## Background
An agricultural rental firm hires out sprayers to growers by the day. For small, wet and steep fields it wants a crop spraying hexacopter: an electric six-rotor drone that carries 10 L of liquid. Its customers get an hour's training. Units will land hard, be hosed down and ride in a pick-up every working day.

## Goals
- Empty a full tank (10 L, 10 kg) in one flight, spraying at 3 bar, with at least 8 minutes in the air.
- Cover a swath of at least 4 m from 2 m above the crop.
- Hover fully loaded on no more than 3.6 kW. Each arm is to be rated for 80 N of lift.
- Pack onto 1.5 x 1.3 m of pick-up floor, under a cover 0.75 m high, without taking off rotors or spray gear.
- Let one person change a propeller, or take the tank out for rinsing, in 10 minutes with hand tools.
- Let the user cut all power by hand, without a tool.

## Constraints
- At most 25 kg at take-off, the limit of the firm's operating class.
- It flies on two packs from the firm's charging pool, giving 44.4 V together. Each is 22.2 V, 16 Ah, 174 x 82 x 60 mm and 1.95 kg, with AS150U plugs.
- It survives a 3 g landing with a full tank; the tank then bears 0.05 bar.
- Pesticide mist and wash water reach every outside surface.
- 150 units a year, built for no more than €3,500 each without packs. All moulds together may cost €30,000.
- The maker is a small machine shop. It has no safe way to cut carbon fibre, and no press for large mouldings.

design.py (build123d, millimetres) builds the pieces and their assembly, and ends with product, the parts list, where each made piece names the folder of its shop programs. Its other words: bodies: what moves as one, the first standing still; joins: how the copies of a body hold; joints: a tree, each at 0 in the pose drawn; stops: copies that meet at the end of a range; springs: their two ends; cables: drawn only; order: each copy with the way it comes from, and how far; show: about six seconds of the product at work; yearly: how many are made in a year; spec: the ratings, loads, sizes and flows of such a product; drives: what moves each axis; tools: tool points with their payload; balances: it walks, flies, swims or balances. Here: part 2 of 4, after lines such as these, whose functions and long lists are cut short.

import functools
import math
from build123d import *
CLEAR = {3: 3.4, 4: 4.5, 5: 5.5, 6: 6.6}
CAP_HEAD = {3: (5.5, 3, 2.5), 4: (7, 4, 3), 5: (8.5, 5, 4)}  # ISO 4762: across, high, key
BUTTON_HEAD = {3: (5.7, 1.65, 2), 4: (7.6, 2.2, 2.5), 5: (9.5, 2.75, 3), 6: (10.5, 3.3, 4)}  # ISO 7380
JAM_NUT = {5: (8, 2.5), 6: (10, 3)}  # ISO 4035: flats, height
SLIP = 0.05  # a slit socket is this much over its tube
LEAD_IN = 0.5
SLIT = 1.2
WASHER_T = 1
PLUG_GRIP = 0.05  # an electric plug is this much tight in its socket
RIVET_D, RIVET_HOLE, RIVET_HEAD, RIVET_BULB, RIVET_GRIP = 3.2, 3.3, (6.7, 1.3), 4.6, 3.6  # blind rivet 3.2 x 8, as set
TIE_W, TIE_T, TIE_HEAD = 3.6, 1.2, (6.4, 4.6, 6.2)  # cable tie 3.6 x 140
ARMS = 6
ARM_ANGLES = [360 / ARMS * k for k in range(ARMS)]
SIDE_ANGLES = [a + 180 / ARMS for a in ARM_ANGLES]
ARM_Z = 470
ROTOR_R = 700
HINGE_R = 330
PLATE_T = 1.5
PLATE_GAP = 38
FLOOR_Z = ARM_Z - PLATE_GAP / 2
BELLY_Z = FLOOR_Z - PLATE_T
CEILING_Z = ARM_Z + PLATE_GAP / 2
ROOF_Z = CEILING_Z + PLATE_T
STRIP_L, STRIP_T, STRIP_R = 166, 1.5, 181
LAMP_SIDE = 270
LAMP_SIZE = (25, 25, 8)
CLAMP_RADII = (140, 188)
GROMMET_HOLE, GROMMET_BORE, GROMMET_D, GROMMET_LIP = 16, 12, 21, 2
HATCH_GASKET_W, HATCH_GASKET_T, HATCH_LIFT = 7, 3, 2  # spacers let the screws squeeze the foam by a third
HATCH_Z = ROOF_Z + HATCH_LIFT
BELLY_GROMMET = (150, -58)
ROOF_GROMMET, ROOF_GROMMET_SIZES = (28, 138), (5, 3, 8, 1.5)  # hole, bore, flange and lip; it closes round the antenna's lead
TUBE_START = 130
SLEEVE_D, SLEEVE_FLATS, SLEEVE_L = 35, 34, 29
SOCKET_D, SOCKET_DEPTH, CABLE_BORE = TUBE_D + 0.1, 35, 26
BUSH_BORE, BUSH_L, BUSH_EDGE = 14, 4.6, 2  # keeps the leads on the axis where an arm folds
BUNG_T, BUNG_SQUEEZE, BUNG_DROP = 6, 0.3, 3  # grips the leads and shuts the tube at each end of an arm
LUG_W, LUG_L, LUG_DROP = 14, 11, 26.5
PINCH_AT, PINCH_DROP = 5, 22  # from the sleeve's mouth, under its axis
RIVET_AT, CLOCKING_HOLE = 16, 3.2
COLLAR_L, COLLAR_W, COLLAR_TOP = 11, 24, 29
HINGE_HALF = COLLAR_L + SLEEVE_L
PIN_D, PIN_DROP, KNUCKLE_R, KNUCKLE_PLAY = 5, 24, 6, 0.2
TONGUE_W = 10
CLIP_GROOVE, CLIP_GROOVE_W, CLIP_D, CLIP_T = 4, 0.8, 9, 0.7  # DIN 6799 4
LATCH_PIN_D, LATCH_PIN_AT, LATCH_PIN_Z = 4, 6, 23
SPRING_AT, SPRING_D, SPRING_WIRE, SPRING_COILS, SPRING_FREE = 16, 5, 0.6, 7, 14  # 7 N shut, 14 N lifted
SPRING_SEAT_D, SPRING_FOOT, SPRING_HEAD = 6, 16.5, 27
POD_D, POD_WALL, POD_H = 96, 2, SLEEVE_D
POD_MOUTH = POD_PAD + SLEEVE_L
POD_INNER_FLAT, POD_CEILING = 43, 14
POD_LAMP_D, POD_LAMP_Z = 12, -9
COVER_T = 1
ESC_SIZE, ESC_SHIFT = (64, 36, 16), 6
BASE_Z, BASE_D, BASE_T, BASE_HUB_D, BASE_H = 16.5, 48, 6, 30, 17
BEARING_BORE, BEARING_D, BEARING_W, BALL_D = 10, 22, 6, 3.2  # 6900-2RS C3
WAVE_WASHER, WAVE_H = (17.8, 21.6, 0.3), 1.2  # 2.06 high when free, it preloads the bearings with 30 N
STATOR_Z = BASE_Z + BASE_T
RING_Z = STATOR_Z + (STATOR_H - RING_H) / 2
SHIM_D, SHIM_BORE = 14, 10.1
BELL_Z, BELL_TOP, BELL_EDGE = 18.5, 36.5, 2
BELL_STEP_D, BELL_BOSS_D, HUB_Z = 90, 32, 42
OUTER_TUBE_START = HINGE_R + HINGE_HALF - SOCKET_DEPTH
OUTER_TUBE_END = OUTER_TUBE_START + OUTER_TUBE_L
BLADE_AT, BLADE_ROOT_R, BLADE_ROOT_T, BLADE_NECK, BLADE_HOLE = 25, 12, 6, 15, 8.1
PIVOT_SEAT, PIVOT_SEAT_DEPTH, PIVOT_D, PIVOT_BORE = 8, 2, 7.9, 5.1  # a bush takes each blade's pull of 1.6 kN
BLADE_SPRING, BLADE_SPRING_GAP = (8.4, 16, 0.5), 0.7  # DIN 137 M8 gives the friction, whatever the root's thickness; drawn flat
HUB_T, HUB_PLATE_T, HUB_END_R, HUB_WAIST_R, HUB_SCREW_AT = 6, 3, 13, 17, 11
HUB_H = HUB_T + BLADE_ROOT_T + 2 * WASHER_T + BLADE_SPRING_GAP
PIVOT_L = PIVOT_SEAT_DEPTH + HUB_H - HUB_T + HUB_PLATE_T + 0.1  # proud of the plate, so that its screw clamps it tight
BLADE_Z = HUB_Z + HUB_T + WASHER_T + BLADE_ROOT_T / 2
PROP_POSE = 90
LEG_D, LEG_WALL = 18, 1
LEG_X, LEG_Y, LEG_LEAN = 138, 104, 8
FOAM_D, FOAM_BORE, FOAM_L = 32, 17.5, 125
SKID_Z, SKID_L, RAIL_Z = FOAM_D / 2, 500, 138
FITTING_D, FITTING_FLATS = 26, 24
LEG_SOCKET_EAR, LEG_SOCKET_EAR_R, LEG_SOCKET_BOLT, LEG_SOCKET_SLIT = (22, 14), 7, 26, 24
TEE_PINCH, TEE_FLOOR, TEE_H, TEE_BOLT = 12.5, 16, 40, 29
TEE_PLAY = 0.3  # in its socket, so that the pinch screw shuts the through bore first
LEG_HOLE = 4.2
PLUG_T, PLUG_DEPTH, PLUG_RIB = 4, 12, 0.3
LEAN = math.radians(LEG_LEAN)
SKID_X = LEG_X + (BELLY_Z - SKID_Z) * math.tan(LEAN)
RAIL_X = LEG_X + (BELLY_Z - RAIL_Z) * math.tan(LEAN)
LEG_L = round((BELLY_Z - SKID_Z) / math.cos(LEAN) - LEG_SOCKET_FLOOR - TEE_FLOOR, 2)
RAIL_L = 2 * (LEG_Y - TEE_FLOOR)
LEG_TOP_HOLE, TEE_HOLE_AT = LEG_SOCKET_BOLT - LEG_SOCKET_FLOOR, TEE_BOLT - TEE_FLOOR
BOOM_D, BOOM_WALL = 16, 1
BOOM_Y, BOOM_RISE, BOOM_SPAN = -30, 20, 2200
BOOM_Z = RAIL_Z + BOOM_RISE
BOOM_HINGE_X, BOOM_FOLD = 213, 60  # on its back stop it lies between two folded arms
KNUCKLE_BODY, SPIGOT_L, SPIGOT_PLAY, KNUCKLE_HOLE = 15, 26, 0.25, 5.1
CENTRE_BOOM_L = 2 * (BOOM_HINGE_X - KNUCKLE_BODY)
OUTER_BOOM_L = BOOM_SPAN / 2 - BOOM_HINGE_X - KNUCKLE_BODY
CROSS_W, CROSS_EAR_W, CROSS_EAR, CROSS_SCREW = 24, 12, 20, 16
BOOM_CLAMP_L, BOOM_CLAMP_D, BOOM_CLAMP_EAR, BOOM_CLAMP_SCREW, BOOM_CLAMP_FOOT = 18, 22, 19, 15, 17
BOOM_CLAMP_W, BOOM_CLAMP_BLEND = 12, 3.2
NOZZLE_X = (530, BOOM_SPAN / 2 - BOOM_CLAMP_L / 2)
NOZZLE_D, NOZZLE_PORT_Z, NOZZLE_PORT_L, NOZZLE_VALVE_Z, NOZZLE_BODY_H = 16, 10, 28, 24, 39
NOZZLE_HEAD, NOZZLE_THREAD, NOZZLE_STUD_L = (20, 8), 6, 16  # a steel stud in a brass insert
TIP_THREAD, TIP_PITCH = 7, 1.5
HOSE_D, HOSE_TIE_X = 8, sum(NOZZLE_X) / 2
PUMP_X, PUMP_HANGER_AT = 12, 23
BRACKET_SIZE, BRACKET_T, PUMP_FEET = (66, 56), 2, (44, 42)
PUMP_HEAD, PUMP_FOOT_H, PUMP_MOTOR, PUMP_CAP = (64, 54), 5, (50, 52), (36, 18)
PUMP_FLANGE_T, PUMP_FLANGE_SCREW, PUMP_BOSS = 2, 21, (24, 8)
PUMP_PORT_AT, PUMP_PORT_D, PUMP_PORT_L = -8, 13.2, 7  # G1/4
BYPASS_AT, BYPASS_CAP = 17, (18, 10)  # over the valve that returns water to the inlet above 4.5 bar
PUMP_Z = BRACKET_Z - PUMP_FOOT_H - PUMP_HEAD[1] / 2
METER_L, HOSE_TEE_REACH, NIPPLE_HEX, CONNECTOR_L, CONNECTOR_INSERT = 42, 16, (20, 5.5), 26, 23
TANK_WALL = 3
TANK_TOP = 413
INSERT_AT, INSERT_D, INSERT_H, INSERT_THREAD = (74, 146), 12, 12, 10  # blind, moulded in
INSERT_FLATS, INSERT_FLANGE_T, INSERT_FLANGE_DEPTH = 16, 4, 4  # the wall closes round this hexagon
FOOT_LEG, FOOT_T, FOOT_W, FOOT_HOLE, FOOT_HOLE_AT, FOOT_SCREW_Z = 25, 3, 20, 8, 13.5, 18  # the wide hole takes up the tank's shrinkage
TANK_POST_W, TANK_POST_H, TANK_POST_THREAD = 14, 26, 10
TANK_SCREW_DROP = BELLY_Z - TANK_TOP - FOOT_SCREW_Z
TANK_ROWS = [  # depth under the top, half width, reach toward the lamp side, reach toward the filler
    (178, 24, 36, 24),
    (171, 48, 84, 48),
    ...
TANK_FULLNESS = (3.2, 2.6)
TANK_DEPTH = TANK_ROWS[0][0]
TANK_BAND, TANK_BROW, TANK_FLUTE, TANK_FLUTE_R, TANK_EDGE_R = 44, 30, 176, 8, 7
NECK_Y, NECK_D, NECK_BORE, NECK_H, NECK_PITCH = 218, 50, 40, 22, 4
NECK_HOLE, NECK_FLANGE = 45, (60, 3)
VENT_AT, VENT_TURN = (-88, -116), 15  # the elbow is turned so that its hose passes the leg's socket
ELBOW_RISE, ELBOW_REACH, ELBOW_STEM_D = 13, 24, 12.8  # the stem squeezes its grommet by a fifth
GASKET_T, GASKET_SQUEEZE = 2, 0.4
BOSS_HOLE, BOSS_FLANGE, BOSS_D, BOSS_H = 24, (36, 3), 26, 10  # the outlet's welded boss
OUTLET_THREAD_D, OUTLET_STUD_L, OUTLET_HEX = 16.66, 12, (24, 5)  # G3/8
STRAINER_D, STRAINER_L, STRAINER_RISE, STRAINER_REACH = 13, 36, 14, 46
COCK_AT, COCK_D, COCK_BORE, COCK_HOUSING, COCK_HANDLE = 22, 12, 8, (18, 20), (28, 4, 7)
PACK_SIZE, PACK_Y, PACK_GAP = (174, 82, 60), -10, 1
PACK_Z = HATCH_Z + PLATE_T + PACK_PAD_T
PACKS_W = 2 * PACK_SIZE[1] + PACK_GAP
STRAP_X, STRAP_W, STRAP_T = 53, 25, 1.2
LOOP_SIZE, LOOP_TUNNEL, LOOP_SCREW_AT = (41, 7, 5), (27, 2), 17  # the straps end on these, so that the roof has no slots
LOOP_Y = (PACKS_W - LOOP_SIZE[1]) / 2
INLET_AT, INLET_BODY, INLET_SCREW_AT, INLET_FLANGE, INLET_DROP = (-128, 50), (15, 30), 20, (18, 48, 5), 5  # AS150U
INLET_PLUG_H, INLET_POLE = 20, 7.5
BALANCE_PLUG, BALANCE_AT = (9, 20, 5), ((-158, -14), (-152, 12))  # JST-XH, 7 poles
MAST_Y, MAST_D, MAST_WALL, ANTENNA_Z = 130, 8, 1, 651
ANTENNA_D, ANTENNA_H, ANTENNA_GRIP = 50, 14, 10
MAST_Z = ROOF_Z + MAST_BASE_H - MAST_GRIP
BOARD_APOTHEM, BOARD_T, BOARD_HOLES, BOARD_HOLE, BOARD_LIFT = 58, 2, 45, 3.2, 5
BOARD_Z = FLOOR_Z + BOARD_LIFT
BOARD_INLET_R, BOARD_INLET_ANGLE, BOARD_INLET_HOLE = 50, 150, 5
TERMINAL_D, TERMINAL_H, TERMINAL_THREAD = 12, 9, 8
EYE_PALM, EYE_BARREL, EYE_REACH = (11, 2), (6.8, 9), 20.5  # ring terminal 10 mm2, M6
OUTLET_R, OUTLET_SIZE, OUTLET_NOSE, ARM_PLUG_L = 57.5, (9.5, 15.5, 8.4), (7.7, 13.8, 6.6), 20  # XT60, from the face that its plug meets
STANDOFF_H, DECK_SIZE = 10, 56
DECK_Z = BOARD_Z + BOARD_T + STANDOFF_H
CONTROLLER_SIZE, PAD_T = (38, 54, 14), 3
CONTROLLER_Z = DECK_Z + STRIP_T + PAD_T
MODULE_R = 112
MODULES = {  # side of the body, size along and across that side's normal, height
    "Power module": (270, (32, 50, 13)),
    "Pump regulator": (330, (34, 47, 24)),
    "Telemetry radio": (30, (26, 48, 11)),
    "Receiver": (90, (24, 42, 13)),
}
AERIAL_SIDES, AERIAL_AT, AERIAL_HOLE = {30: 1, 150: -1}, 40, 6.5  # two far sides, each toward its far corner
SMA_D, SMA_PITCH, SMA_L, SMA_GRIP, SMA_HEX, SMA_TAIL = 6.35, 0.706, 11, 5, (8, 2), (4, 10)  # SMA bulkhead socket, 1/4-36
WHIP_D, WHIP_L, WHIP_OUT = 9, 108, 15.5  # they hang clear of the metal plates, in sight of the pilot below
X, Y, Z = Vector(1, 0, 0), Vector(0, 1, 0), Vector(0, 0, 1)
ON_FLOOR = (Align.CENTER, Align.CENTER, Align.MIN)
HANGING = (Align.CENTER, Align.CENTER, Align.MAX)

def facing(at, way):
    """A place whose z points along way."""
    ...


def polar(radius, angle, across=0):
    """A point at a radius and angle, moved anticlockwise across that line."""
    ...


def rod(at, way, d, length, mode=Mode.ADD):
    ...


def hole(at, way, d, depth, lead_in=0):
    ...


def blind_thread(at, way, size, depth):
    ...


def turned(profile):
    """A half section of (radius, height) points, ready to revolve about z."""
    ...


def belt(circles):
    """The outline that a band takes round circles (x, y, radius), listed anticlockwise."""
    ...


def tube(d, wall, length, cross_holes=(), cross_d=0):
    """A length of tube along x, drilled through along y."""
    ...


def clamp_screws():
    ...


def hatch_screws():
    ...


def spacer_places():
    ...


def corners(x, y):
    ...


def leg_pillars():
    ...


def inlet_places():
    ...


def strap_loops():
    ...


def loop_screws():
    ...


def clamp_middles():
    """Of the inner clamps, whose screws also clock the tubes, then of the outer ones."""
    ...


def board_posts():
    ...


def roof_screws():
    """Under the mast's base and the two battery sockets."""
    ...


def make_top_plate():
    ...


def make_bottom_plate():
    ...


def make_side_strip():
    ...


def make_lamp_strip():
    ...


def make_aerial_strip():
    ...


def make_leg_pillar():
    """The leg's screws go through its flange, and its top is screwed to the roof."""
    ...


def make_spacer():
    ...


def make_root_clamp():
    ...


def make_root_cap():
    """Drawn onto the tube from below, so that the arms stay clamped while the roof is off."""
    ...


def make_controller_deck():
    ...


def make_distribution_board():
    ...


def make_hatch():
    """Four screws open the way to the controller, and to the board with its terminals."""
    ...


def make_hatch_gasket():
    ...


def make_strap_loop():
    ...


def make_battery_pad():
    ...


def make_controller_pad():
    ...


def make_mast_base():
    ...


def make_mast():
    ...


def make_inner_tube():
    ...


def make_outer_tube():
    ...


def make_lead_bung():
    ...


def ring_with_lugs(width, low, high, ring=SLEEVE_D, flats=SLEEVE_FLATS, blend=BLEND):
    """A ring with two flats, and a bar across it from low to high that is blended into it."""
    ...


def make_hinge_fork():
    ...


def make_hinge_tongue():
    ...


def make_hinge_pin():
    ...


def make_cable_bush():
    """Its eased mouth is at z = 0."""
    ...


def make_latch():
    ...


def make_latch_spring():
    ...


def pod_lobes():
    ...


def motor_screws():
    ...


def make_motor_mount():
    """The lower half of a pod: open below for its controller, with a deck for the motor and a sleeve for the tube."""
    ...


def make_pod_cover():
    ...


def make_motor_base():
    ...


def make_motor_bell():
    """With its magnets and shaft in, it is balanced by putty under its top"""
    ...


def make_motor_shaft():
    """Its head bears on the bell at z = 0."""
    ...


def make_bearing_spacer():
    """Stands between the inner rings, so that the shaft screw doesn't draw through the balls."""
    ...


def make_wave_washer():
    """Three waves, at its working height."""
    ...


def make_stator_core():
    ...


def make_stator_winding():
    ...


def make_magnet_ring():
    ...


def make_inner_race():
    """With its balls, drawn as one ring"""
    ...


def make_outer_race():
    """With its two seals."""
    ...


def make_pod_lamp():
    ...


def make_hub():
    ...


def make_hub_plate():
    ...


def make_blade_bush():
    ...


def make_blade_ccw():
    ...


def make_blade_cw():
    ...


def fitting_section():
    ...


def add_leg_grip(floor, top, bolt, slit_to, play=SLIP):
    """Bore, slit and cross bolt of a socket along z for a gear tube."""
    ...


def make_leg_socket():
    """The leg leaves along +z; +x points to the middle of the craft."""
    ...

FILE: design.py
def make_tee():
    """One tube runs through along x, the other ends in the socket along +z; a pinch screw between them draws the slit shut."""
    with BuildPart() as tee:
        with BuildSketch(Plane.YZ):
            Circle(FITTING_FLATS / 2)
            Rectangle(FITTING_FLATS, FITTING_D / 2, align=(Align.CENTER, Align.MIN))
        extrude(amount=FITTING_D / 2, both=True)
        extrude(fitting_section(), TEE_H)
        hole((FITTING_D / 2, 0, 0), -X, LEG_D + SLIP, FITTING_D, LEAD_IN)
        add_leg_grip(TEE_FLOOR, TEE_H, TEE_BOLT, LEG_D / 2 - 2, TEE_PLAY)
        hole((0, 0, TEE_PINCH), Y, CLEAR[3], FITTING_FLATS / 2)
        hole((0, 0, TEE_PINCH), -Y, 3, FITTING_FLATS / 2)
    return tee.part


def make_leg():
    with BuildPart() as leg:
        add(tube(LEG_D, LEG_WALL, LEG_L, [LEG_L - TEE_HOLE_AT], LEG_HOLE))
        hole((LEG_TOP_HOLE, 0, -LEG_D / 2), Z, LEG_HOLE, LEG_D)
    return leg.part


def make_rail():
    return tube(LEG_D, LEG_WALL, RAIL_L, [TEE_HOLE_AT, RAIL_L - TEE_HOLE_AT], LEG_HOLE)


def make_skid():
    return tube(LEG_D, LEG_WALL, SKID_L)


def make_skid_sleeve():
    return tube(FOAM_D, (FOAM_D - FOAM_BORE) / 2, FOAM_L)


def make_tube_plug(d, wall):
    with BuildPart() as plug:
        Cylinder(d / 2, PLUG_T, align=ON_FLOOR)
        fillet(plug.edges().sort_by(Axis.Z)[-1], 2)
        Cylinder(d / 2 - wall - PLUG_RIB, PLUG_DEPTH, align=HANGING)
        with Locations(*[(0, 0, -PLUG_DEPTH * k / 4) for k in (1, 2, 3)]):
            Cylinder(d / 2 - wall + PLUG_RIB, 1)
        hole((0, 0, 0), -Z, d - 2 * wall - 3, PLUG_DEPTH)
    return plug.part


# ---- Boom
def make_centre_boom():
    return tube(BOOM_D, BOOM_WALL, CENTRE_BOOM_L)


def make_outer_boom():
    return tube(BOOM_D, BOOM_WALL, OUTER_BOOM_L)


def knuckle_shoulder():
    """Where a knuckle's lap ends: straight for the spread boom, round about the bolt, then a cheek for the folded one."""
    half, clear = BOOM_D / 2, BOOM_D / 2 + KNUCKLE_PLAY
    cheek = [polar(along, BOOM_FOLD, half) for along in (math.sqrt(clear ** 2 - half ** 2), BOOM_D)]
    return [(-clear, -BOOM_D), (-clear, 0), *cheek]


def make_boom_knuckle():
    """Half a lap hinge on the z axis; its square corner stops the boom when it is straight, its cheek when it is folded."""
    half, (start, bend, cheek, end) = BOOM_D / 2, knuckle_shoulder()
    with BuildPart() as knuckle:
        with Locations((half, 0, 0)):
            Box(KNUCKLE_BODY + half, BOOM_D, BOOM_D, align=(Align.MAX, Align.CENTER, Align.CENTER))
        fillet(knuckle.edges().filter_by(Axis.Z).group_by(Axis.X)[-1].sort_by(Axis.Y)[-1], half)
        with BuildSketch(Plane.XY.offset(-WASHER_T / 2)):
            with BuildLine():
                TangentArc(bend, cheek, tangent=(0, 1))
                Polyline(cheek, end, (BOOM_D, end[1]), (BOOM_D, start[1]), start, bend)
            make_face()
        extrude(amount=BOOM_D, dir=Z, mode=Mode.SUBTRACT)
        rod((-KNUCKLE_BODY, 0, 0), -X, BOOM_D - 2 * BOOM_WALL - SPIGOT_PLAY, SPIGOT_L)
        chamfer(knuckle.edges().sort_by(Axis.X)[0], LEAD_IN)
        hole((0, 0, 0), -Z, KNUCKLE_HOLE, half)
    return knuckle.part


def add_pinch(screw_at, way, width, slit_from, length):
    """A slit through an ear, and across it a screw that is free on the near side and tapped on the far one."""
    hole(screw_at, way, CLEAR[3], width / 2)
    hole(screw_at, -way, 3, width / 2)
    with Locations(Plane(origin=slit_from, x_dir=way, z_dir=Vector(screw_at) - Vector(slit_from))):
        Box(SLIT, length, length, align=ON_FLOOR, mode=Mode.SUBTRACT)


def make_cross_clamp():
    """The rail runs along y through the origin, the boom along x above it."""
    with BuildPart() as clamp:
        with Locations((0, 0, BOOM_RISE / 2)):
            Box(CROSS_W, CROSS_W, BOOM_RISE + CROSS_W)
        Box(CROSS_EAR_W, CROSS_W, CROSS_EAR, align=HANGING)
        with Locations((0, 0, BOOM_RISE)):
            Box(CROSS_W, CROSS_EAR_W, CROSS_EAR, align=ON_FLOOR)
        hole((0, CROSS_W / 2, 0), -Y, LEG_D + SLIP, CROSS_W, LEAD_IN)
        hole((CROSS_W / 2, 0, BOOM_RISE), -X, BOOM_D + SLIP, CROSS_W, LEAD_IN)
        add_pinch((0, 0, -CROSS_SCREW), X, CROSS_EAR_W, (0, 0, 0), CROSS_W)
        add_pinch((0, 0, BOOM_RISE + CROSS_SCREW), Y, CROSS_EAR_W, (0, 0, BOOM_RISE), CROSS_W)
    return clamp.part


def boom_clamp_section():
    return Plane.YZ * ring_with_lugs(BOOM_CLAMP_W, -BOOM_CLAMP_FOOT, BOOM_CLAMP_EAR, BOOM_CLAMP_D, BOOM_CLAMP_D + 1, BOOM_CLAMP_BLEND)


def make_boom_clamp():
    """Carries a nozzle or the pump bracket on an M6 thread in its foot."""
    with BuildPart() as clamp:
        extrude(boom_clamp_section(), BOOM_CLAMP_L / 2, both=True)
        hole((BOOM_CLAMP_L / 2, 0, 0), -X, BOOM_D + SLIP, BOOM_CLAMP_L, LEAD_IN)
        add_pinch((0, 0, BOOM_CLAMP_SCREW), -Y, BOOM_CLAMP_W, (0, 0, 0), BOOM_CLAMP_D)
        hole((0, 0, 0), -Z, 6, BOOM_CLAMP_FOOT)
    return clamp.part


def make_pump_bracket():
    with BuildPart() as bracket:
        with BuildSketch():
            RectangleRounded(*BRACKET_SIZE, 5)
            with GridLocations(2 * PUMP_HANGER_AT, 0, 2, 1):
                Circle(CLEAR[6] / 2, mode=Mode.SUBTRACT)
            with GridLocations(*PUMP_FEET, 2, 2):
                Circle(CLEAR[4] / 2, mode=Mode.SUBTRACT)
        extrude(amount=BRACKET_T)
    return bracket.part


def make_nozzle(ports):
    """A nozzle body hanging from its M6 insert, with an anti-drip valve toward -x and hose ports along x."""
    with BuildPart() as nozzle:
        rod((0, 0, 0), -Z, *NOZZLE_HEAD)
        Cylinder(NOZZLE_D / 2, NOZZLE_BODY_H, align=HANGING)
        rod((0, 0, -NOZZLE_VALVE_Z), -X, 14, 22)
        rod((-18, 0, -NOZZLE_VALVE_Z), -X, 19, 17)
        for side in ports:
            rod((0, 0, -NOZZLE_PORT_Z), side * X, 12, NOZZLE_PORT_L)
        for side in ports:
            hole((0, 0, -NOZZLE_PORT_Z), side * X, 5, NOZZLE_PORT_L)
            hole((side * NOZZLE_PORT_L, 0, -NOZZLE_PORT_Z), -side * X, HOSE_D, 12)
        hole((0, 0, -NOZZLE_HEAD[1]), -Z, 6, NOZZLE_BODY_H)
        hole((0, 0, 0), -Z, 6, NOZZLE_THREAD)
    return nozzle.part


def make_spray_tip():
    seat = NOZZLE_D / 2
    with BuildPart() as tip:
        revolve(turned([(seat, TIP_THREAD), (11, TIP_THREAD), (11, -2), (6, -4), (4, -9), (0.5, -9), (0.5, -7.5), (3, -5), (3, 0), (seat, 0)]), Axis.Z)
        with Locations((0, 0, -9)):
            Box(10, 1.5, 2, mode=Mode.SUBTRACT)
    return tip.part


def make_pump_head():
    """The origin is on the shaft, in the middle of the head."""
    length, side = PUMP_HEAD
    with BuildPart() as head:
        with BuildSketch(Plane.YZ):
            RectangleRounded(side, side, 8)
        extrude(amount=length / 2, both=True)
        for x, y in corners(PUMP_FEET[0] / 2, PUMP_FEET[1] / 2):
            rod((x, y, side / 2 - 6), Z, 10, PUMP_FOOT_H + 6)
            hole((x, y, side / 2 + PUMP_FOOT_H), -Z, 4, 12)
        for y, z in corners(side / 2 - 8, side / 2 - 8):
            rod((length / 2, y, z), X, 7, 2)
        rod((BYPASS_AT, side / 2, 0), Y, *BYPASS_CAP)
        for way in (Y, -Y):
            hole(Vector(PUMP_PORT_AT, 0, 0) + way * (side / 2), -way, PUMP_PORT_D, PUMP_PORT_L + 2)
        hole((PUMP_PORT_AT, -side / 2, 0), Y, 7, side)
        hole((-length / 2, 0, 0), X, 26, 12)
        for y, z in corners(PUMP_FLANGE_SCREW, PUMP_FLANGE_SCREW):
            hole((-length / 2, y, z), X, 3, 7)
    return head.part


def make_pump_motor():
    with BuildPart() as motor:
        rod((-PUMP_HEAD[0] / 2, 0, 0), -X, *PUMP_MOTOR)
        fillet(motor.edges().sort_by(Axis.X)[0], 3)
        rod((-PUMP_HEAD[0] / 2 - PUMP_MOTOR[1], 0, 0), -X, *PUMP_BOSS)
        with BuildSketch(Plane.YZ.offset(-PUMP_HEAD[0] / 2)):
            RectangleRounded(PUMP_HEAD[1], PUMP_HEAD[1], 8)
            with GridLocations(2 * PUMP_FLANGE_SCREW, 2 * PUMP_FLANGE_SCREW, 2, 2):
                Circle(CLEAR[3] / 2, mode=Mode.SUBTRACT)
        extrude(amount=-PUMP_FLANGE_T)
        hole((-PUMP_HEAD[0] / 2, 0, 0), -X, 5.1, 20)
    return motor.part


def make_pump_cap():
    with BuildPart() as cap:
        rod((-PUMP_HEAD[0] / 2 - PUMP_MOTOR[1], 0, 0), -X, *PUMP_CAP)
        fillet(cap.edges().sort_by(Axis.X)[0], 6)
        hole((-PUMP_HEAD[0] / 2 - PUMP_MOTOR[1], 0, 0), -X, PUMP_BOSS[0] + SLIP, PUMP_BOSS[1])
    return cap.part


def make_pump_eccentric():
    with BuildPart() as eccentric:
        rod((-PUMP_HEAD[0] / 2 + 11.5, 0, 0), -X, 5, 31)
        rod((-PUMP_HEAD[0] / 2 + 0.5, 0, 1.5), X, 19, 8)
    return eccentric.part


def port_fitting(d, length):
    """A G1/4 stud with its hexagon, and a round end beyond it."""
    with BuildPart() as fitting:
        with BuildSketch():
            RegularPolygon(NIPPLE_HEX[0] / 2, 6, major_radius=False)
        extrude(amount=NIPPLE_HEX[1])
        Cylinder(PUMP_PORT_D / 2, PUMP_PORT_L, align=HANGING)
        Cylinder(d / 2, length, align=ON_FLOOR)
        hole((0, 0, length), -Z, 7, length + PUMP_PORT_L)
    return fitting.part


def make_hose_nipple():
    return port_fitting(PUMP_PORT_D, NIPPLE_HEX[1] + PUMP_PORT_L)


def make_hose_connector():
    with BuildPart() as connector:
        add(port_fitting(19.8, CONNECTOR_L))
        hole((0, 0, CONNECTOR_L), -Z, 12, CONNECTOR_INSERT)
    return connector.part


def make_flow_meter():
    with BuildPart() as meter:
        Cylinder(9, METER_L, align=ON_FLOOR)
        rod((0, 0, 8), Z, 30, 26)
        hole((0, 0, 0), Z, PUMP_PORT_D, PUMP_PORT_L + 2)
        hole((0, 0, METER_L), -Z, PUMP_PORT_D, PUMP_PORT_L + 2)
        hole((0, 0, METER_L), -Z, 7, METER_L)
    return meter.part


def make_hose_tee():
    with BuildPart() as tee:
        Cylinder(PUMP_PORT_D / 2, PUMP_PORT_L, align=HANGING)
        Cylinder(8, HOSE_TEE_REACH, align=ON_FLOOR)
        rod((-ELBOW_REACH, 0, HOSE_TEE_REACH), X, 17, 2 * ELBOW_REACH)
        hole((-ELBOW_REACH, 0, HOSE_TEE_REACH), X, 8, 2 * ELBOW_REACH)
        hole((0, 0, HOSE_TEE_REACH), -Z, 7, HOSE_TEE_REACH + PUMP_PORT_L)
    return tee.part


# ---- Tank
def tank_rows(wall):
    """Rows of the tank's skin, closer together near its top and bottom, or of its inside, a wall further in."""
    curves = [Edge.make_spline([Vector(row[i], -row[0]) for row in TANK_ROWS]) for i in (1, 2, 3)]
    skins = [[c.position_at(k / 200) + Vector(-c.tangent_at(k / 200).Y, c.tangent_at(k / 200).X) * wall for k in range(201)] for c in curves]
    count, rows = 22, []
    for k in range(count + 1):
        z = -wall - (TANK_DEPTH - 2 * wall) * (1 + math.cos(math.pi * (0.12 + 0.76 * k / count)) / math.cos(math.pi * 0.12)) / 2
        spans = [min(zip(skin, skin[1:]), key=lambda pair: abs((pair[0].Y + pair[1].Y) / 2 - z)) for skin in skins]
        rows.append((z, *[a.X + (b.X - a.X) * (z - a.Y) / (b.Y - a.Y) for a, b in spans]))
    return rows


def tank_section(z, half, front, back):
    points = []
    for k in range(48):
        c, s = math.cos(math.pi * k / 24), math.sin(math.pi * k / 24)
        reach, n = (back, TANK_FULLNESS[1]) if s > 0 else (front, TANK_FULLNESS[0])
        r = (abs(c) ** n + abs(s) ** n) ** (-1 / n)
        points.append(Vector(half * r * c, reach * r * s, z))
    return Face(Wire([Edge.make_spline(points, periodic=True, parameters=list(range(49)))]))


def insert_form(wall=0):
    """An insert from outside, or the skin that grows over it; its face is z = 0."""
    with BuildPart() as form:
        with BuildSketch(Plane.XY.offset(-INSERT_FLANGE_DEPTH)):
            RegularPolygon(INSERT_FLATS / 2, 6, major_radius=False)
        extrude(amount=-INSERT_FLANGE_T)
        if wall:
            offset(amount=wall)
        Cylinder(INSERT_D / 2 + wall, INSERT_H + wall, align=HANGING)
        if wall:
            fillet(form.edges().sort_by(Axis.Z)[0], wall)
    return form.part


@functools.cache
def tank_form(wall=0):
    """The tank as its mould shapes it, or the room inside; its top is z = 0."""
    with BuildPart() as form:
        loft([tank_section(*row) for row in tank_rows(wall)])
        for side in (-1, 1):  # the flutes beside the middle band
            with Locations((side * (TANK_BAND - wall + TANK_DEPTH / 2), wall - TANK_FLUTE, wall - TANK_BROW)):
                flute = Box(TANK_DEPTH, TANK_DEPTH, TANK_DEPTH, align=(Align.CENTER, Align.MAX, Align.MAX), mode=Mode.PRIVATE)
            add(flute.fillet(TANK_FLUTE_R + wall, flute.edges()), mode=Mode.SUBTRACT)
        fillet([e for e in form.edges().filter_by(GeomType.BSPLINE) if e.center().Y < wall - TANK_FLUTE + 1 and abs(e.center().X) > TANK_BAND / 2], TANK_EDGE_R - wall)
        with Locations(*corners(*INSERT_AT)):
            add(insert_form(wall), mode=Mode.SUBTRACT)
    return form.part


def tank_holes():
    """Place, direction and size of each opening."""
    return [((*VENT_AT, 0), -Z, GROMMET_HOLE), ((0, 0, -TANK_DEPTH), Z, BOSS_HOLE), ((0, NECK_Y, 0), -Z, NECK_HOLE)]


def make_tank():
    with BuildPart() as tank:
        add(tank_form())
        add(tank_form(TANK_WALL), mode=Mode.SUBTRACT)
        for at, way, d in tank_holes():
            hole(at, way, d, 3 * TANK_WALL)
    return tank.part


def make_tank_post():
    """Hangs from the bottom plate at z = 0; a foot of the tank is screwed to its side."""
    with BuildPart() as post:
        Box(TANK_POST_W, TANK_POST_W, TANK_POST_H, align=HANGING)
        blind_thread((0, 0, 0), -Z, 6, TANK_POST_THREAD)
        hole((TANK_POST_W / 2, 0, -TANK_SCREW_DROP), -X, 5, TANK_POST_W)
    return post.part


def make_tank_insert():
    with BuildPart() as insert:
        add(insert_form())
        hole((0, 0, 0), -Z, 6, INSERT_THREAD)
    return insert.part


def make_tank_foot():
    """A length of angle; it lies on the tank toward +y, and its back meets a post."""
    with BuildPart() as foot:
        with BuildSketch(Plane.YZ):
            Rectangle(FOOT_LEG, FOOT_T, align=Align.MIN)
            Rectangle(FOOT_T, FOOT_LEG, align=Align.MIN)
        extrude(amount=FOOT_W / 2, both=True)
        hole((0, FOOT_HOLE_AT, 0), Z, FOOT_HOLE, FOOT_T)
        hole((0, 0, FOOT_SCREW_Z), Y, CLEAR[5], FOOT_T)
    return foot.part


def spin_fitting(d, height, flange, wall_hole, bore):
    """Its flange is spun onto the tank until the two melt together."""
    with BuildPart() as fitting:
        Cylinder(d / 2, height, align=ON_FLOOR)
        rod((0, 0, 0), Z, *flange)
        Cylinder(wall_hole / 2 - KNUCKLE_PLAY, TANK_WALL, align=HANGING)
        hole((0, 0, height), -Z, bore, height + TANK_WALL)
    return fitting.part


def make_filler_neck():
    return spin_fitting(NECK_D, NECK_H, NECK_FLANGE, NECK_HOLE, NECK_BORE)


def make_outlet_boss():
    return spin_fitting(BOSS_D, BOSS_H, BOSS_FLANGE, BOSS_HOLE, OUTLET_THREAD_D)


def make_filler_cap():
    """It bears on its gasket at z = 0."""
    with BuildPart() as cap:
        with BuildSketch(Plane.XY.offset(3)):
            Circle(NECK_D / 2 + 4)
            with PolarLocations(NECK_D / 2 + 6, 12):
                Circle(3, mode=Mode.SUBTRACT)
        extrude(amount=-19)
        hole((0, 0, 0), -Z, NECK_D, 16)
    return cap.part


def make_vent_elbow():
    """Its stem is pushed through a grommet along -z; its hose leaves along +x."""
    with BuildPart() as elbow:
        Cylinder(ELBOW_STEM_D / 2, 10, align=HANGING)
        Cylinder(9, ELBOW_RISE + 7, align=ON_FLOOR)
        rod((0, 0, ELBOW_RISE - 2), X, 16, ELBOW_REACH)
        hole((0, 0, ELBOW_RISE - 2), X, 8, ELBOW_REACH)
        hole((ELBOW_REACH, 0, ELBOW_RISE - 2), -X, 12, 12)
        hole((0, 0, ELBOW_RISE + 3), -Z, 9, ELBOW_RISE + 13)
    return elbow.part


def make_outlet_strainer():
    """Its hexagon bears on a washer at z = 0, its stud and basket point along -z; its hose leaves along +x, past the cock."""
    housing_d, housing_w = COCK_HOUSING
    with BuildPart() as outlet:
        with BuildSketch():
            RegularPolygon(OUTLET_HEX[0] / 2, 6, major_radius=False)
        extrude(amount=OUTLET_HEX[1])
        Cylinder(OUTLET_THREAD_D / 2, OUTLET_STUD_L, align=HANGING)
        Cylinder(STRAINER_D / 2, STRAINER_L, align=HANGING)
        Cylinder(9, STRAINER_RISE + 8.5, align=ON_FLOOR)
        rod((0, 0, STRAINER_RISE), X, 16, STRAINER_REACH)
        rod((COCK_AT, housing_w / 2, STRAINER_RISE), -Y, housing_d, housing_w)
        hole((COCK_AT, housing_w / 2, STRAINER_RISE), -Y, COCK_D, housing_w - 2)
        hole((0, 0, STRAINER_RISE), X, COCK_BORE, STRAINER_REACH)
        hole((STRAINER_REACH, 0, STRAINER_RISE), -X, 12, 12)
        hole((0, 0, STRAINER_RISE + 5), -Z, 9, STRAINER_RISE + STRAINER_L + 3)
        with Locations(*[(0, 0, -z) for z in range(OUTLET_STUD_L + 3, STRAINER_L - 2, 4)]):
            Box(STRAINER_D, 6, 2, mode=Mode.SUBTRACT)
    return outlet.part


def make_stop_cock():
    """The plug turns about y; drawn open, with its handle along the hose."""
    side = COCK_HOUSING[1] / 2 + SLIP
    with BuildPart() as cock:
        rod((0, side, 0), -Y, COCK_D - SLIP, COCK_HOUSING[1] - 2)
        hole((-COCK_D / 2, 0, 0), X, COCK_BORE, COCK_D)
        with BuildSketch(Plane.XZ.offset(-side)):
            Circle(COCK_D / 2 + 1)
            SlotOverall(COCK_HANDLE[0], COCK_HANDLE[2])
        extrude(amount=-COCK_HANDLE[1])
    return cock.part


# ---- Supply and electronics
def make_case(size, radius=3):
    """A cased or potted module, standing on z = 0."""
    with BuildPart() as case:
        Box(*size, align=ON_FLOOR)
        fillet(case.edges().filter_by(Axis.Z), radius)
        chamfer(case.edges().group_by(Axis.Z)[-1], 0.8)
    return case.part


def make_flight_controller():
    with BuildPart() as controller:
        add(make_case(CONTROLLER_SIZE))
        with Locations(*[(s * CONTROLLER_SIZE[0] / 2, y, CONTROLLER_SIZE[2] / 2) for s in (-1, 1) for y in (-16, 0, 16)]):
            Box(2, 9, 5, mode=Mode.SUBTRACT)
    return controller.part


def make_battery():
    with BuildPart() as pack:
        Box(*PACK_SIZE, align=ON_FLOOR)
        fillet(pack.edges(), 4)
    return pack.part


def make_strap():
    """Over both packs, with its buckle on top and an eye round the bar of a loop at each end; the roof is z = 0."""
    height, tunnel = PACK_Z - ROOF_Z + PACK_SIZE[2], LOOP_TUNNEL[1]
    bar_w, bar_t = LOOP_SIZE[1], LOOP_SIZE[2] - tunnel
    with BuildPart() as strap:
        with BuildSketch(Plane.YZ):
            RectangleRounded(PACKS_W + 2 * STRAP_T, 2 * (height + STRAP_T), 1 + STRAP_T)
            RectangleRounded(PACKS_W, 2 * height, 1, mode=Mode.SUBTRACT)
            split(bisect_by=Plane.ZX.offset(tunnel))
            with Locations(*[(s * LOOP_Y, tunnel + bar_t / 2) for s in (-1, 1)]):
                RectangleRounded(bar_w + 2 * STRAP_T, bar_t + 2 * STRAP_T, STRAP_T)
                Rectangle(bar_w, bar_t, mode=Mode.SUBTRACT)
        extrude(amount=STRAP_W / 2, both=True)
        with BuildSketch(Plane.XY.offset(height)):
            RectangleRounded(STRAP_W + 8, 20, 5)
            Rectangle(STRAP_W - 2, 10, mode=Mode.SUBTRACT)
        extrude(amount=5)
    return strap.part


def make_battery_socket():
    with BuildPart() as socket:
        add(make_case(INLET_FLANGE))
        with BuildSketch():
            RectangleRounded(*INLET_BODY, 2)
        extrude(amount=-PLATE_T - INLET_DROP)
        with BuildSketch(Plane.XY.offset(INLET_FLANGE[2])):
            RectangleRounded(INLET_BODY[0] - 3, INLET_BODY[1] - 3, 2)
        extrude(amount=-8, mode=Mode.SUBTRACT)
        for side in (-1, 1):
            hole((0, side * INLET_SCREW_AT, 0), Z, 3, INLET_FLANGE[2])
    return socket.part


def make_battery_plug():
    with BuildPart() as plug:
        add(make_case((*INLET_BODY, INLET_PLUG_H), 2))
        with BuildSketch():
            RectangleRounded(INLET_BODY[0] - 3 + PLUG_GRIP, INLET_BODY[1] - 3 + PLUG_GRIP, 2)
        extrude(amount=-8)
    return plug.part


def make_board_terminal():
    with BuildPart() as terminal:
        Cylinder(TERMINAL_D / 2, TERMINAL_H, align=ON_FLOOR)
        Cylinder(BOARD_INLET_HOLE / 2 - SLIP, BOARD_T, align=HANGING)
        hole((0, 0, TERMINAL_H), -Z, 6, TERMINAL_THREAD)
    return terminal.part


def make_ring_terminal():
    """Its lead leaves along +x."""
    (palm_w, palm_t), (barrel_d, barrel_l) = EYE_PALM, EYE_BARREL
    with BuildPart() as lug:
        with BuildSketch():
            Circle(palm_w / 2)
            Rectangle(EYE_REACH - barrel_l + 1, palm_w, align=(Align.MIN, Align.CENTER))
            Circle(6.4 / 2, mode=Mode.SUBTRACT)
        extrude(amount=palm_t)
        rod((EYE_REACH, 0, barrel_d / 2), -X, barrel_d, barrel_l)
    return lug.part


def make_arm_socket():
    with BuildPart() as socket:
        Box(*OUTLET_SIZE, align=(Align.MAX, Align.CENTER, Align.CENTER))
        Box(*OUTLET_NOSE, align=(Align.MIN, Align.CENTER, Align.CENTER))
    return socket.part


def make_arm_plug():
    with BuildPart() as plug:
        Box(ARM_PLUG_L, *OUTLET_SIZE[1:], align=(Align.MIN, Align.CENTER, Align.CENTER))
        Box(OUTLET_NOSE[0], OUTLET_NOSE[1] - PLUG_GRIP, OUTLET_NOSE[2] - PLUG_GRIP, align=(Align.MIN, Align.CENTER, Align.CENTER), mode=Mode.SUBTRACT)
    return plug.part


def make_antenna():
    with BuildPart() as antenna:
        Cylinder(ANTENNA_D / 2, ANTENNA_H, align=ON_FLOOR)
        fillet(antenna.edges().sort_by(Axis.Z)[-1], 8)
        fillet(antenna.edges().sort_by(Axis.Z)[0], 3)
        Cylinder(MAST_D / 2 + 2, ANTENNA_GRIP, align=HANGING)
        hole((0, 0, 0), -Z, MAST_D + 2 * SLIP, ANTENNA_GRIP)
    return antenna.part


def make_aerial_socket():
    """Its hexagon bears on the inside of a strip at z = 0."""
    with BuildPart() as socket:
        with BuildSketch():
            RegularPolygon(SMA_HEX[0] / 2, 6, major_radius=False)
        extrude(amount=-SMA_HEX[1])
        Cylinder(SMA_D / 2, SMA_L, align=ON_FLOOR)
        rod((0, 0, 0), -Z, *SMA_TAIL)
    return socket.part

def make_aerial():
    """In its socket's coordinates; the whip hangs along -y."""
    with BuildPart() as aerial:
        rod((0, WHIP_D / 2 + 1, WHIP_OUT), -Y, WHIP_D, WHIP_L)
        fillet(aerial.edges().filter_by(GeomType.CIRCLE), 3)
        rod((0, 0, SMA_L - SMA_GRIP), Z, WHIP_D - 1, WHIP_OUT - SMA_L + SMA_GRIP)
        hole((0, 0, SMA_L), -Z, SMA_D, SMA_GRIP)
    return aerial.part


# ---- Standard parts
def make_cap_screw(d, length):
    across, high, key = CAP_HEAD[d]
    with BuildPart() as screw:
        Cylinder(across / 2, high, align=ON_FLOOR)
        Cylinder(d / 2, length, align=HANGING)
        with BuildSketch(Plane.XY.offset(high)):
            RegularPolygon(key / 2, 6, major_radius=False)
        extrude(amount=-0.55 * high, mode=Mode.SUBTRACT)
    return screw.part


def make_button_screw(d, length):
    across, high, key = BUTTON_HEAD[d]
    with BuildPart() as screw:
        revolve(turned([(0, -length), (d / 2, -length), (d / 2, 0), (across / 2, 0), (across / 2, 0.15 * high), (0.43 * across, 0.5 * high), (0.24 * across, high), (0, high)]), Axis.Z)
        with BuildSketch(Plane.XY.offset(high)):
            RegularPolygon(key / 2, 6, major_radius=False)
        extrude(amount=-0.6 * high, mode=Mode.SUBTRACT)
    return screw.part


def make_hexagon(d, flats, height, collar=0):
    """A lock nut with its collar, or a standoff."""
    with BuildPart() as nut:
        with BuildSketch():
            RegularPolygon(flats / 2, 6, major_radius=False)
        extrude(amount=height)
        if collar:
            Cylinder(0.47 * flats, collar, align=ON_FLOOR)
        hole((0, 0, 0), Z, d, height + collar)
    return nut.part


def make_washer(bore, outside, thickness):
    with BuildPart() as washer:
        with BuildSketch():
            Circle(outside / 2)
            Circle(bore / 2, mode=Mode.SUBTRACT)
        extrude(amount=thickness)
    return washer.part


def make_blind_rivet():
    """As set, with the mandrel's stub in it; its head bears at z = 0."""
    body, bulb, head, crown = RIVET_D / 2, RIVET_BULB / 2, RIVET_HEAD[0] / 2, RIVET_HEAD[1]
    with BuildPart() as rivet:
        revolve(turned([(0, -RIVET_GRIP - RIVET_D), (body, -RIVET_GRIP - RIVET_D), (bulb, -RIVET_GRIP - 1), (body, -RIVET_GRIP), (body, 0), (head, 0), (head, crown / 3), (body, crown),
                        (1, crown), (1, 0), (0, 0)]), Axis.Z)
    return rivet.part


def make_stud(d, length):
    with BuildPart() as stud:
        Cylinder(d / 2, length, align=HANGING)
    return stud.part


def make_e_clip():
    with BuildPart() as clip:
        add(make_washer(CLIP_GROOVE, CLIP_D, CLIP_T))
        Box(CLIP_D, 0.85 * CLIP_GROOVE, CLIP_T, align=(Align.MIN, Align.CENTER, Align.MIN), mode=Mode.SUBTRACT)
    return clip.part


def make_dowel():
    with BuildPart() as dowel:
        Cylinder(LATCH_PIN_D / 2, COLLAR_W, align=ON_FLOOR)
        chamfer(dowel.edges().filter_by(GeomType.CIRCLE), 0.4)
    return dowel.part


def make_cable_tie(tube_d, *leads):
    """Drawn tight round a tube on the z axis and the leads (x, y, radius) beside it; its head is toward -y."""
    bundle = [(0, 0, tube_d / 2), *leads]
    with BuildPart() as tie:
        extrude(belt([(x, y, r + TIE_T) for x, y, r in bundle]), TIE_W / 2, both=True)
        extrude(belt(bundle), TIE_W / 2, both=True, mode=Mode.SUBTRACT)
        with Locations((0, -(tube_d + TIE_T) / 2, 0)):
            Box(*TIE_HEAD, align=(Align.CENTER, Align.MAX, Align.CENTER))
    return tie.part


def make_grommet(panel, hole_d=GROMMET_HOLE, bore_d=GROMMET_BORE, flange_d=GROMMET_D, lip=GROMMET_LIP, far_d=None):
    """Its near flange lies on z = 0, the far one behind the panel."""
    bore, groove, near, far = bore_d / 2, hole_d / 2, flange_d / 2, (far_d or flange_d) / 2
    with BuildPart() as grommet:
        revolve(turned([(bore, lip), (near, lip), (near, 0), (groove, 0), (groove, -panel), (far, -panel), (far, -panel - lip), (bore, -panel - lip)]), Axis.Z)
    return grommet.part


# ---- Places
FLIP = Rot(180, 0, 0)
ARM = [Pos(0, 0, ARM_Z) * Rot(0, 0, a) for a in ARM_ANGLES]
FORK = [arm * Pos(HINGE_R, 0, 0) for arm in ARM]
TONGUE = [fork * Rot(0, 0, 180) for fork in FORK]
POD = [arm * Pos(ROTOR_R, 0, 0) for arm in ARM]
HUB = [pod * Rot(0, 0, PROP_POSE) for pod in POD]
BLADE = [hub * Rot(0, 0, a) * Pos(BLADE_AT, 0, BLADE_Z) for hub in HUB for a in (0, 180)]
PIVOT = [place * Pos(0, 0, -BLADE_ROOT_T / 2 - WASHER_T - PIVOT_SEAT_DEPTH) for place in BLADE]
MOUTH = [mouth for fork, tongue, pod in zip(FORK, TONGUE, POD) for mouth in (fork * Pos(-HINGE_HALF, 0, 0), tongue * Pos(-HINGE_HALF, 0, 0), pod * Pos(-POD_MOUTH, 0, 0))]
STRIP = {a: Rot(0, 0, a) * Plane.YZ.offset(STRIP_R - STRIP_T / 2).location * Pos(0, ARM_Z, 0) for a in SIDE_ANGLES}
AERIAL = [STRIP[a] * Pos(s * AERIAL_AT, 0, 0) for a, s in AERIAL_SIDES.items()]
LEG_DOWN = [Vector(math.copysign(math.sin(LEAN), x), 0, -math.cos(LEAN)) for x, _ in corners(LEG_X, LEG_Y)]
LEG_SOCKET = [Plane(origin=(x, y, BELLY_Z), x_dir=(-math.copysign(math.cos(LEAN), x), 0, -math.sin(LEAN)), z_dir=down).location for (x, y), down in zip(corners(LEG_X, LEG_Y), LEG_DOWN)]
SKID_TEE = [Plane(origin=(x, y, SKID_Z), x_dir=Y, z_dir=-down).location for (x, y), down in zip(corners(SKID_X, LEG_Y), LEG_DOWN)]
RAIL_TEE = [Plane(origin=(x, y, RAIL_Z), x_dir=-down, z_dir=(0, -y, 0)).location for (x, y), down in zip(corners(RAIL_X, LEG_Y), LEG_DOWN)]
GEAR_BOLT = [socket * Pos(0, 0, LEG_SOCKET_BOLT) for socket in LEG_SOCKET] + [tee * Pos(0, 0, TEE_BOLT) for tee in SKID_TEE + RAIL_TEE]
SIDES = (1, -1)
CROSS = [Pos(s * RAIL_X, BOOM_Y, RAIL_Z) * Rot(0, 0, 90 - 90 * s) for s in SIDES]
BOOM_HINGE = [Pos(s * BOOM_HINGE_X, BOOM_Y, BOOM_Z) for s in SIDES]
BOOM_CLAMP = [Pos(x, BOOM_Y, BOOM_Z) for x in [s * x for s in SIDES for x in NOZZLE_X] + [PUMP_X + s * PUMP_HANGER_AT for s in SIDES]]
NOZZLE = [clamp * Pos(0, 0, -BOOM_CLAMP_FOOT - JAM_NUT[6][1]) * Rot(0, 0, 0 if clamp.position.X > 0 else 180) for clamp in BOOM_CLAMP[:4]]
PUMP = Pos(PUMP_X, BOOM_Y, PUMP_Z)
DELIVERY, SUCTION = (PUMP * Pos(PUMP_PORT_AT, s * PUMP_HEAD[1] / 2, 0) * Rot(-90 * s, 0, 0) for s in SIDES)
METER = DELIVERY * Pos(0, 0, NIPPLE_HEX[1])
MANIFOLD = METER * Pos(0, 0, METER_L)
TANK = Pos(0, 0, TANK_TOP)
OUTLET = TANK * Pos(0, 0, -TANK_DEPTH) * Rot(0, 0, 225) * FLIP
STRAINER = OUTLET * Pos(0, 0, BOSS_H + GASKET_T - GASKET_SQUEEZE)
COCK = STRAINER * Pos(COCK_AT, 0, STRAINER_RISE)
FOOT = [TANK * Pos(x - math.copysign(FOOT_HOLE_AT, x), y, 0) * Rot(0, 0, -math.copysign(90, x)) for x, y in corners(*INSERT_AT)]
VENT = TANK * Pos(*VENT_AT, 0) * Rot(0, 0, 180 + VENT_TURN)
ARM_OUTLET = [Rot(0, 0, a) * Pos(OUTLET_R, 0, BOARD_Z + BOARD_T + OUTLET_SIZE[2] / 2) for a in ARM_ANGLES]
MODULE = {name: Rot(0, 0, angle) * Pos(MODULE_R, 0, FLOOR_Z) for name, (angle, _) in MODULES.items()}
TERMINAL = [Rot(0, 0, s * BOARD_INLET_ANGLE) * Pos(BOARD_INLET_R, 0, BOARD_Z + BOARD_T) for s in SIDES]
PACK = [Pos(0, PACK_Y + s * (PACK_SIZE[1] + PACK_GAP) / 2, PACK_Z) for s in (-1, 1)]


def along_y(x, y, z):
    """Lays a tube, which is built along x, along y."""
    return Pos(x, y, z) * Rot(0, 0, 90)


def each(piece, places):
    return [place * piece for place in places]


if __name__ == "__main__":
    assembly = Compound(children=[
        Pos(0, 0, BELLY_Z) * make_bottom_plate(),  # Bottom plate-1
        Pos(0, 0, CEILING_Z) * make_top_plate(),  # Top plate-1
        *each(make_side_strip(), [STRIP[a] for a in SIDE_ANGLES if a not in (LAMP_SIDE, *AERIAL_SIDES)]),  # Side strip
        *each(make_aerial_strip(), [STRIP[a] * Rot(0, 0, 90 - 90 * s) for a, s in AERIAL_SIDES.items()]),  # Aerial strip
        *each(make_aerial_socket(), AERIAL),  # Aerial socket
        *each(make_hexagon(SMA_D, *SMA_HEX), [place * Pos(0, 0, STRIP_T) for place in AERIAL]),  # Aerial nut
        AERIAL[0] * make_aerial(),  # Telemetry aerial-1
        AERIAL[1] * make_aerial(),  # Control aerial-1
        STRIP[LAMP_SIDE] * make_lamp_strip(),  # Lamp strip-1
        STRIP[LAMP_SIDE] * Pos(0, 0, STRIP_T) * make_case(LAMP_SIZE),  # Status lamp-1
        *each(make_spacer(), [Pos(x, y, FLOOR_Z) for x, y in spacer_places()]),  # Spacer
        *each(make_root_clamp(), [arm * Pos(r, 0, -PLATE_GAP / 2) for arm in ARM for r in CLAMP_RADII]),  # Root clamp
        *each(make_root_cap(), [arm * Pos(r, 0, PLATE_GAP / 2) * FLIP for arm in ARM for r in CLAMP_RADII]),  # Root cap
        *each(make_button_screw(3, 8), [Pos(x, y, BELLY_Z) * FLIP for x, y in spacer_places()]),  # Belly screw
        *each(make_button_screw(3, 8), [Pos(x, y, BELLY_Z) * FLIP for x, y in clamp_middles()[:ARMS]]),  # Clocking screw
        *each(make_button_screw(3, 5), [Pos(x, y, BELLY_Z) * FLIP for x, y in clamp_middles()[ARMS:]]),  # Outer clamp screw
        *each(make_button_screw(3, 30), [Pos(x, y, BELLY_Z) * FLIP for x, y in clamp_screws()]),  # Root screw
        *each(make_button_screw(3, 8), [Pos(x, y, ROOF_Z) for x, y in clamp_screws() + spacer_places()[:ARMS] + leg_pillars()]),  # Roof screw
        Pos(*BELLY_GROMMET, BELLY_Z) * FLIP * make_grommet(PLATE_T),  # Cable grommet-1
        Pos(*ROOF_GROMMET, ROOF_Z) * make_grommet(PLATE_T, *ROOF_GROMMET_SIZES),  # Antenna grommet-1

        *each(make_washer(3.2, 6, BOARD_LIFT), [Pos(x, y, FLOOR_Z) for x, y in board_posts()]),  # Board spacer
        Pos(0, 0, BOARD_Z) * make_distribution_board(),  # Distribution board-1
        *each(make_board_terminal(), TERMINAL),  # Board terminal
        *each(make_ring_terminal(), [place * Pos(0, 0, TERMINAL_H) for place in TERMINAL]),  # Ring terminal
        *each(make_button_screw(6, 8), [place * Pos(0, 0, TERMINAL_H + EYE_PALM[1]) for place in TERMINAL]),  # Terminal screw
        *each(make_arm_socket(), ARM_OUTLET),  # Arm socket
        *each(make_arm_plug(), ARM_OUTLET),  # Arm plug
        *each(make_hexagon(3, 5.5, STANDOFF_H), [Pos(x, y, BOARD_Z + BOARD_T) for x, y in board_posts()]),  # Standoff
        *each(make_button_screw(3, 12), [Pos(x, y, BELLY_Z) * FLIP for x, y in board_posts()]),  # Board screw
        Pos(0, 0, DECK_Z) * make_controller_deck(),  # Controller deck-1
        *each(make_button_screw(3, 6), [Pos(x, y, DECK_Z + STRIP_T) for x, y in board_posts()]),  # Deck screw
        Pos(0, 0, DECK_Z + STRIP_T) * make_controller_pad(),  # Controller pad-1
        Pos(0, 0, CONTROLLER_Z) * make_flight_controller(),  # Flight controller-1
        MODULE["Power module"] * make_case(MODULES["Power module"][1]),  # Power module-1
        MODULE["Pump regulator"] * make_case(MODULES["Pump regulator"][1]),  # Pump regulator-1
        MODULE["Telemetry radio"] * make_case(MODULES["Telemetry radio"][1]),  # Telemetry radio-1
        MODULE["Receiver"] * make_case(MODULES["Receiver"][1]),  # Receiver-1

        Pos(0, PACK_Y, ROOF_Z) * make_hatch_gasket(),  # Hatch gasket-1
        *each(make_washer(3.2, 6, HATCH_LIFT), [Pos(x, y, ROOF_Z) for x, y in hatch_screws()]),  # Hatch spacer
        Pos(0, 0, HATCH_Z) * make_hatch(),  # Hatch-1
        *each(make_button_screw(3, 12), [Pos(x, y, HATCH_Z + PLATE_T) for x, y in hatch_screws()]),  # Hatch screw
        Pos(0, 0, HATCH_Z + PLATE_T) * make_battery_pad(),  # Battery pad-1
        *each(make_battery(), PACK),  # Battery
        *each(make_strap_loop(), [Pos(x, y, ROOF_Z) for x, y in strap_loops()]),  # Strap loop
        *each(make_button_screw(3, 6), [Pos(x, y, CEILING_Z) * FLIP for x, y in loop_screws()]),  # Loop screw
        *each(make_strap(), [Pos(s * STRAP_X, PACK_Y, ROOF_Z) for s in SIDES]),  # Strap
        *each(make_battery_socket(), [Pos(x, y, ROOF_Z) for x, y in inlet_places()]),  # Battery socket
        *each(make_battery_plug(), [Pos(x, y, ROOF_Z + INLET_FLANGE[2]) for x, y in inlet_places()]),  # Battery plug
        *each(make_case(BALANCE_PLUG, 1), [Pos(x, y, ROOF_Z + 14) for x, y in BALANCE_AT]),  # Balance plug
        Pos(0, MAST_Y, ROOF_Z) * make_mast_base(),  # Mast base-1
        Pos(0, MAST_Y, MAST_Z) * Rot(0, -90, 0) * make_mast(),  # Mast-1
        Pos(0, MAST_Y, ANTENNA_Z) * make_antenna(),  # Antenna-1
        *each(make_button_screw(3, 6), [Pos(x, y, CEILING_Z) * FLIP for x, y in roof_screws()[:3]]),  # Mast screw
        *each(make_button_screw(3, 6), [Pos(x, y, CEILING_Z) * FLIP for x, y in roof_screws()[3:]]),  # Socket screw

        *each(make_inner_tube(), [arm * Pos(TUBE_START, 0, 0) for arm in ARM]),  # Inner tube
        *each(make_hinge_fork(), FORK),  # Hinge fork
        *each(make_hinge_tongue(), TONGUE),  # Hinge tongue
        *each(make_hinge_pin(), [fork * facing((0, COLLAR_W / 2, -PIN_DROP), -Y) for fork in FORK]),  # Hinge pin
        *each(make_e_clip(), [fork * Plane(origin=(0, -COLLAR_W / 2 - KNUCKLE_PLAY - (CLIP_GROOVE_W - CLIP_T) / 2, -PIN_DROP), x_dir=Z, z_dir=-Y).location for fork in FORK]),  # Hinge clip
        *each(make_washer(5.3, 10, WASHER_T), [fork * facing((0, s * TONGUE_W / 2, -PIN_DROP), s * Y) for fork in FORK for s in SIDES]),  # Thrust washer
        *each(make_cable_bush(), [half * facing((SOCKET_DEPTH - HINGE_HALF + BUSH_L, 0, 0), X) for pair in zip(FORK, TONGUE) for half in pair]),  # Cable bush
        *each(make_latch(), [fork * Pos(-LATCH_PIN_AT, 0, LATCH_PIN_Z) for fork in FORK]),  # Latch
        *each(make_latch_spring(), [fork * Pos(-SPRING_AT, 0, SPRING_FOOT) for fork in FORK]),  # Latch spring
        *each(make_dowel(), [fork * facing((-LATCH_PIN_AT, -COLLAR_W / 2, LATCH_PIN_Z), Y) for fork in FORK]),  # Latch pin
        *each(make_dowel(), [fork * facing((LATCH_PIN_AT, -COLLAR_W / 2, LATCH_PIN_Z), Y) for fork in FORK]),  # Catch pin
        *each(make_outer_tube(), [arm * Pos(OUTER_TUBE_START, 0, 0) for arm in ARM]),  # Outer tube
        *each(make_cap_screw(3, 14), [mouth * facing((PINCH_AT, LUG_W / 2, -PINCH_DROP), Y) for mouth in MOUTH]),  # Pinch screw
        *each(make_blind_rivet(), [mouth * facing((RIVET_AT, s * SLEEVE_FLATS / 2, 0), s * Y) for mouth in MOUTH for s in SIDES]),  # Tube rivet
        *each(make_lead_bung(), [arm * Plane.YZ.offset(r).location for arm in ARM for r in (TUBE_START, OUTER_TUBE_END - BUNG_T)]),  # Lead bung

        *each(make_motor_mount(), POD),  # Motor mount
        *each(make_pod_cover(), [pod * Pos(0, 0, -POD_H / 2 - COVER_T) for pod in POD]),  # Pod cover
        *each(make_button_screw(3, 8), [pod * Pos(x, y, -POD_H / 2 - COVER_T) * FLIP for pod in POD for x, y in pod_lobes()]),  # Cover screw
        *each(make_case(ESC_SIZE), [pod * Pos(ESC_SHIFT, 0, -POD_H / 2) for pod in POD]),  # Speed controller
        *each(make_pod_lamp(), [pod * facing((POD_D / 2, 0, POD_LAMP_Z), X) for pod in POD]),  # Pod lamp
        *each(make_motor_base(), [pod * Pos(0, 0, BASE_Z) for pod in POD]),  # Motor base
        *each(make_cap_screw(4, 8), [pod * Pos(x, y, POD_CEILING) * FLIP for pod in POD for x, y in motor_screws()]),  # Motor screw
        *each(make_stator_core(), [pod * Pos(0, 0, STATOR_Z) for pod in POD]),  # Stator core
        *each(make_stator_winding(), [pod * Pos(0, 0, STATOR_Z) for pod in POD]),  # Stator winding
        *each(make_outer_race(), [pod * Pos(0, 0, BASE_Z + z) for pod in POD for z in (0, BASE_H - BEARING_W)]),  # Bearing outer ring
        *each(make_inner_race(), [pod * Pos(0, 0, BASE_Z + z) for pod in POD for z in (0, BASE_H - BEARING_W)]),  # Bearing inner ring
        *each(make_wave_washer(), [pod * Pos(0, 0, BASE_Z + BASE_H - BEARING_W - WAVE_H) for pod in POD]),  # Wave washer
        *each(make_washer(SHIM_BORE, SHIM_D, WASHER_T), [pod * Pos(0, 0, BASE_Z + BASE_H) for pod in POD]),  # Shim
        *each(make_bearing_spacer(), [pod * Pos(0, 0, BASE_Z + BEARING_W) for pod in POD]),  # Bearing spacer
        *each(make_motor_bell(), [hub * Pos(0, 0, BELL_Z) for hub in HUB]),  # Motor bell
        *each(make_magnet_ring(), [hub * Pos(0, 0, RING_Z) for hub in HUB]),  # Magnet ring
        *each(make_motor_shaft(), [hub * Pos(0, 0, HUB_Z) for hub in HUB]),  # Motor shaft
        *each(make_washer(4.3, 12, WASHER_T), [hub * Pos(0, 0, BASE_Z - WASHER_T) for hub in HUB]),  # Shaft washer
        *each(make_button_screw(4, 8), [hub * Pos(0, 0, BASE_Z - WASHER_T) * FLIP for hub in HUB]),  # Shaft screw
        *each(make_hub(), [hub * Pos(0, 0, HUB_Z) for hub in HUB]),  # Hub
        *each(make_hub_plate(), [hub * Pos(0, 0, HUB_Z + HUB_H) for hub in HUB]),  # Hub plate
        *each(make_button_screw(4, 25), [hub * Pos(0, s * HUB_SCREW_AT, HUB_Z + HUB_H + HUB_PLATE_T) for hub in HUB for s in SIDES]),  # Hub screw
        *each(make_blade_cw(), [place for k, place in enumerate(BLADE) if k // 2 % 2 == 0]),  # Blade CW
        *each(make_blade_ccw(), [place for k, place in enumerate(BLADE) if k // 2 % 2 == 1]),  # Blade CCW
        *each(make_blade_bush(), PIVOT),  # Blade bush
        *each(make_washer(8.4, 16, WASHER_T), [place * facing((0, 0, s * BLADE_ROOT_T / 2), s * Z) for place in BLADE for s in (-1, 1)]),  # Blade washer
        *each(make_washer(*BLADE_SPRING), [place * Pos(0, 0, BLADE_ROOT_T / 2 + WASHER_T) for place in BLADE]),  # Blade spring
        *each(make_washer(5.3, 10, WASHER_T), [place * Pos(0, 0, PIVOT_L) for place in PIVOT]),  # Pivot washer
        *each(make_button_screw(5, 22), [place * Pos(0, 0, PIVOT_L + WASHER_T) for place in PIVOT]),  # Blade screw
        *each(make_hexagon(5, *JAM_NUT[5]), [place * Pos(0, 0, HUB_Z - BLADE_Z) * FLIP for place in BLADE]),  # Blade nut

        *each(make_leg_socket(), LEG_SOCKET),  # Leg socket
        *each(make_leg_pillar(), [Pos(x, y, FLOOR_Z) * Rot(0, 0, 0 if x > 0 else 180) for x, y in leg_pillars()]),  # Leg pillar
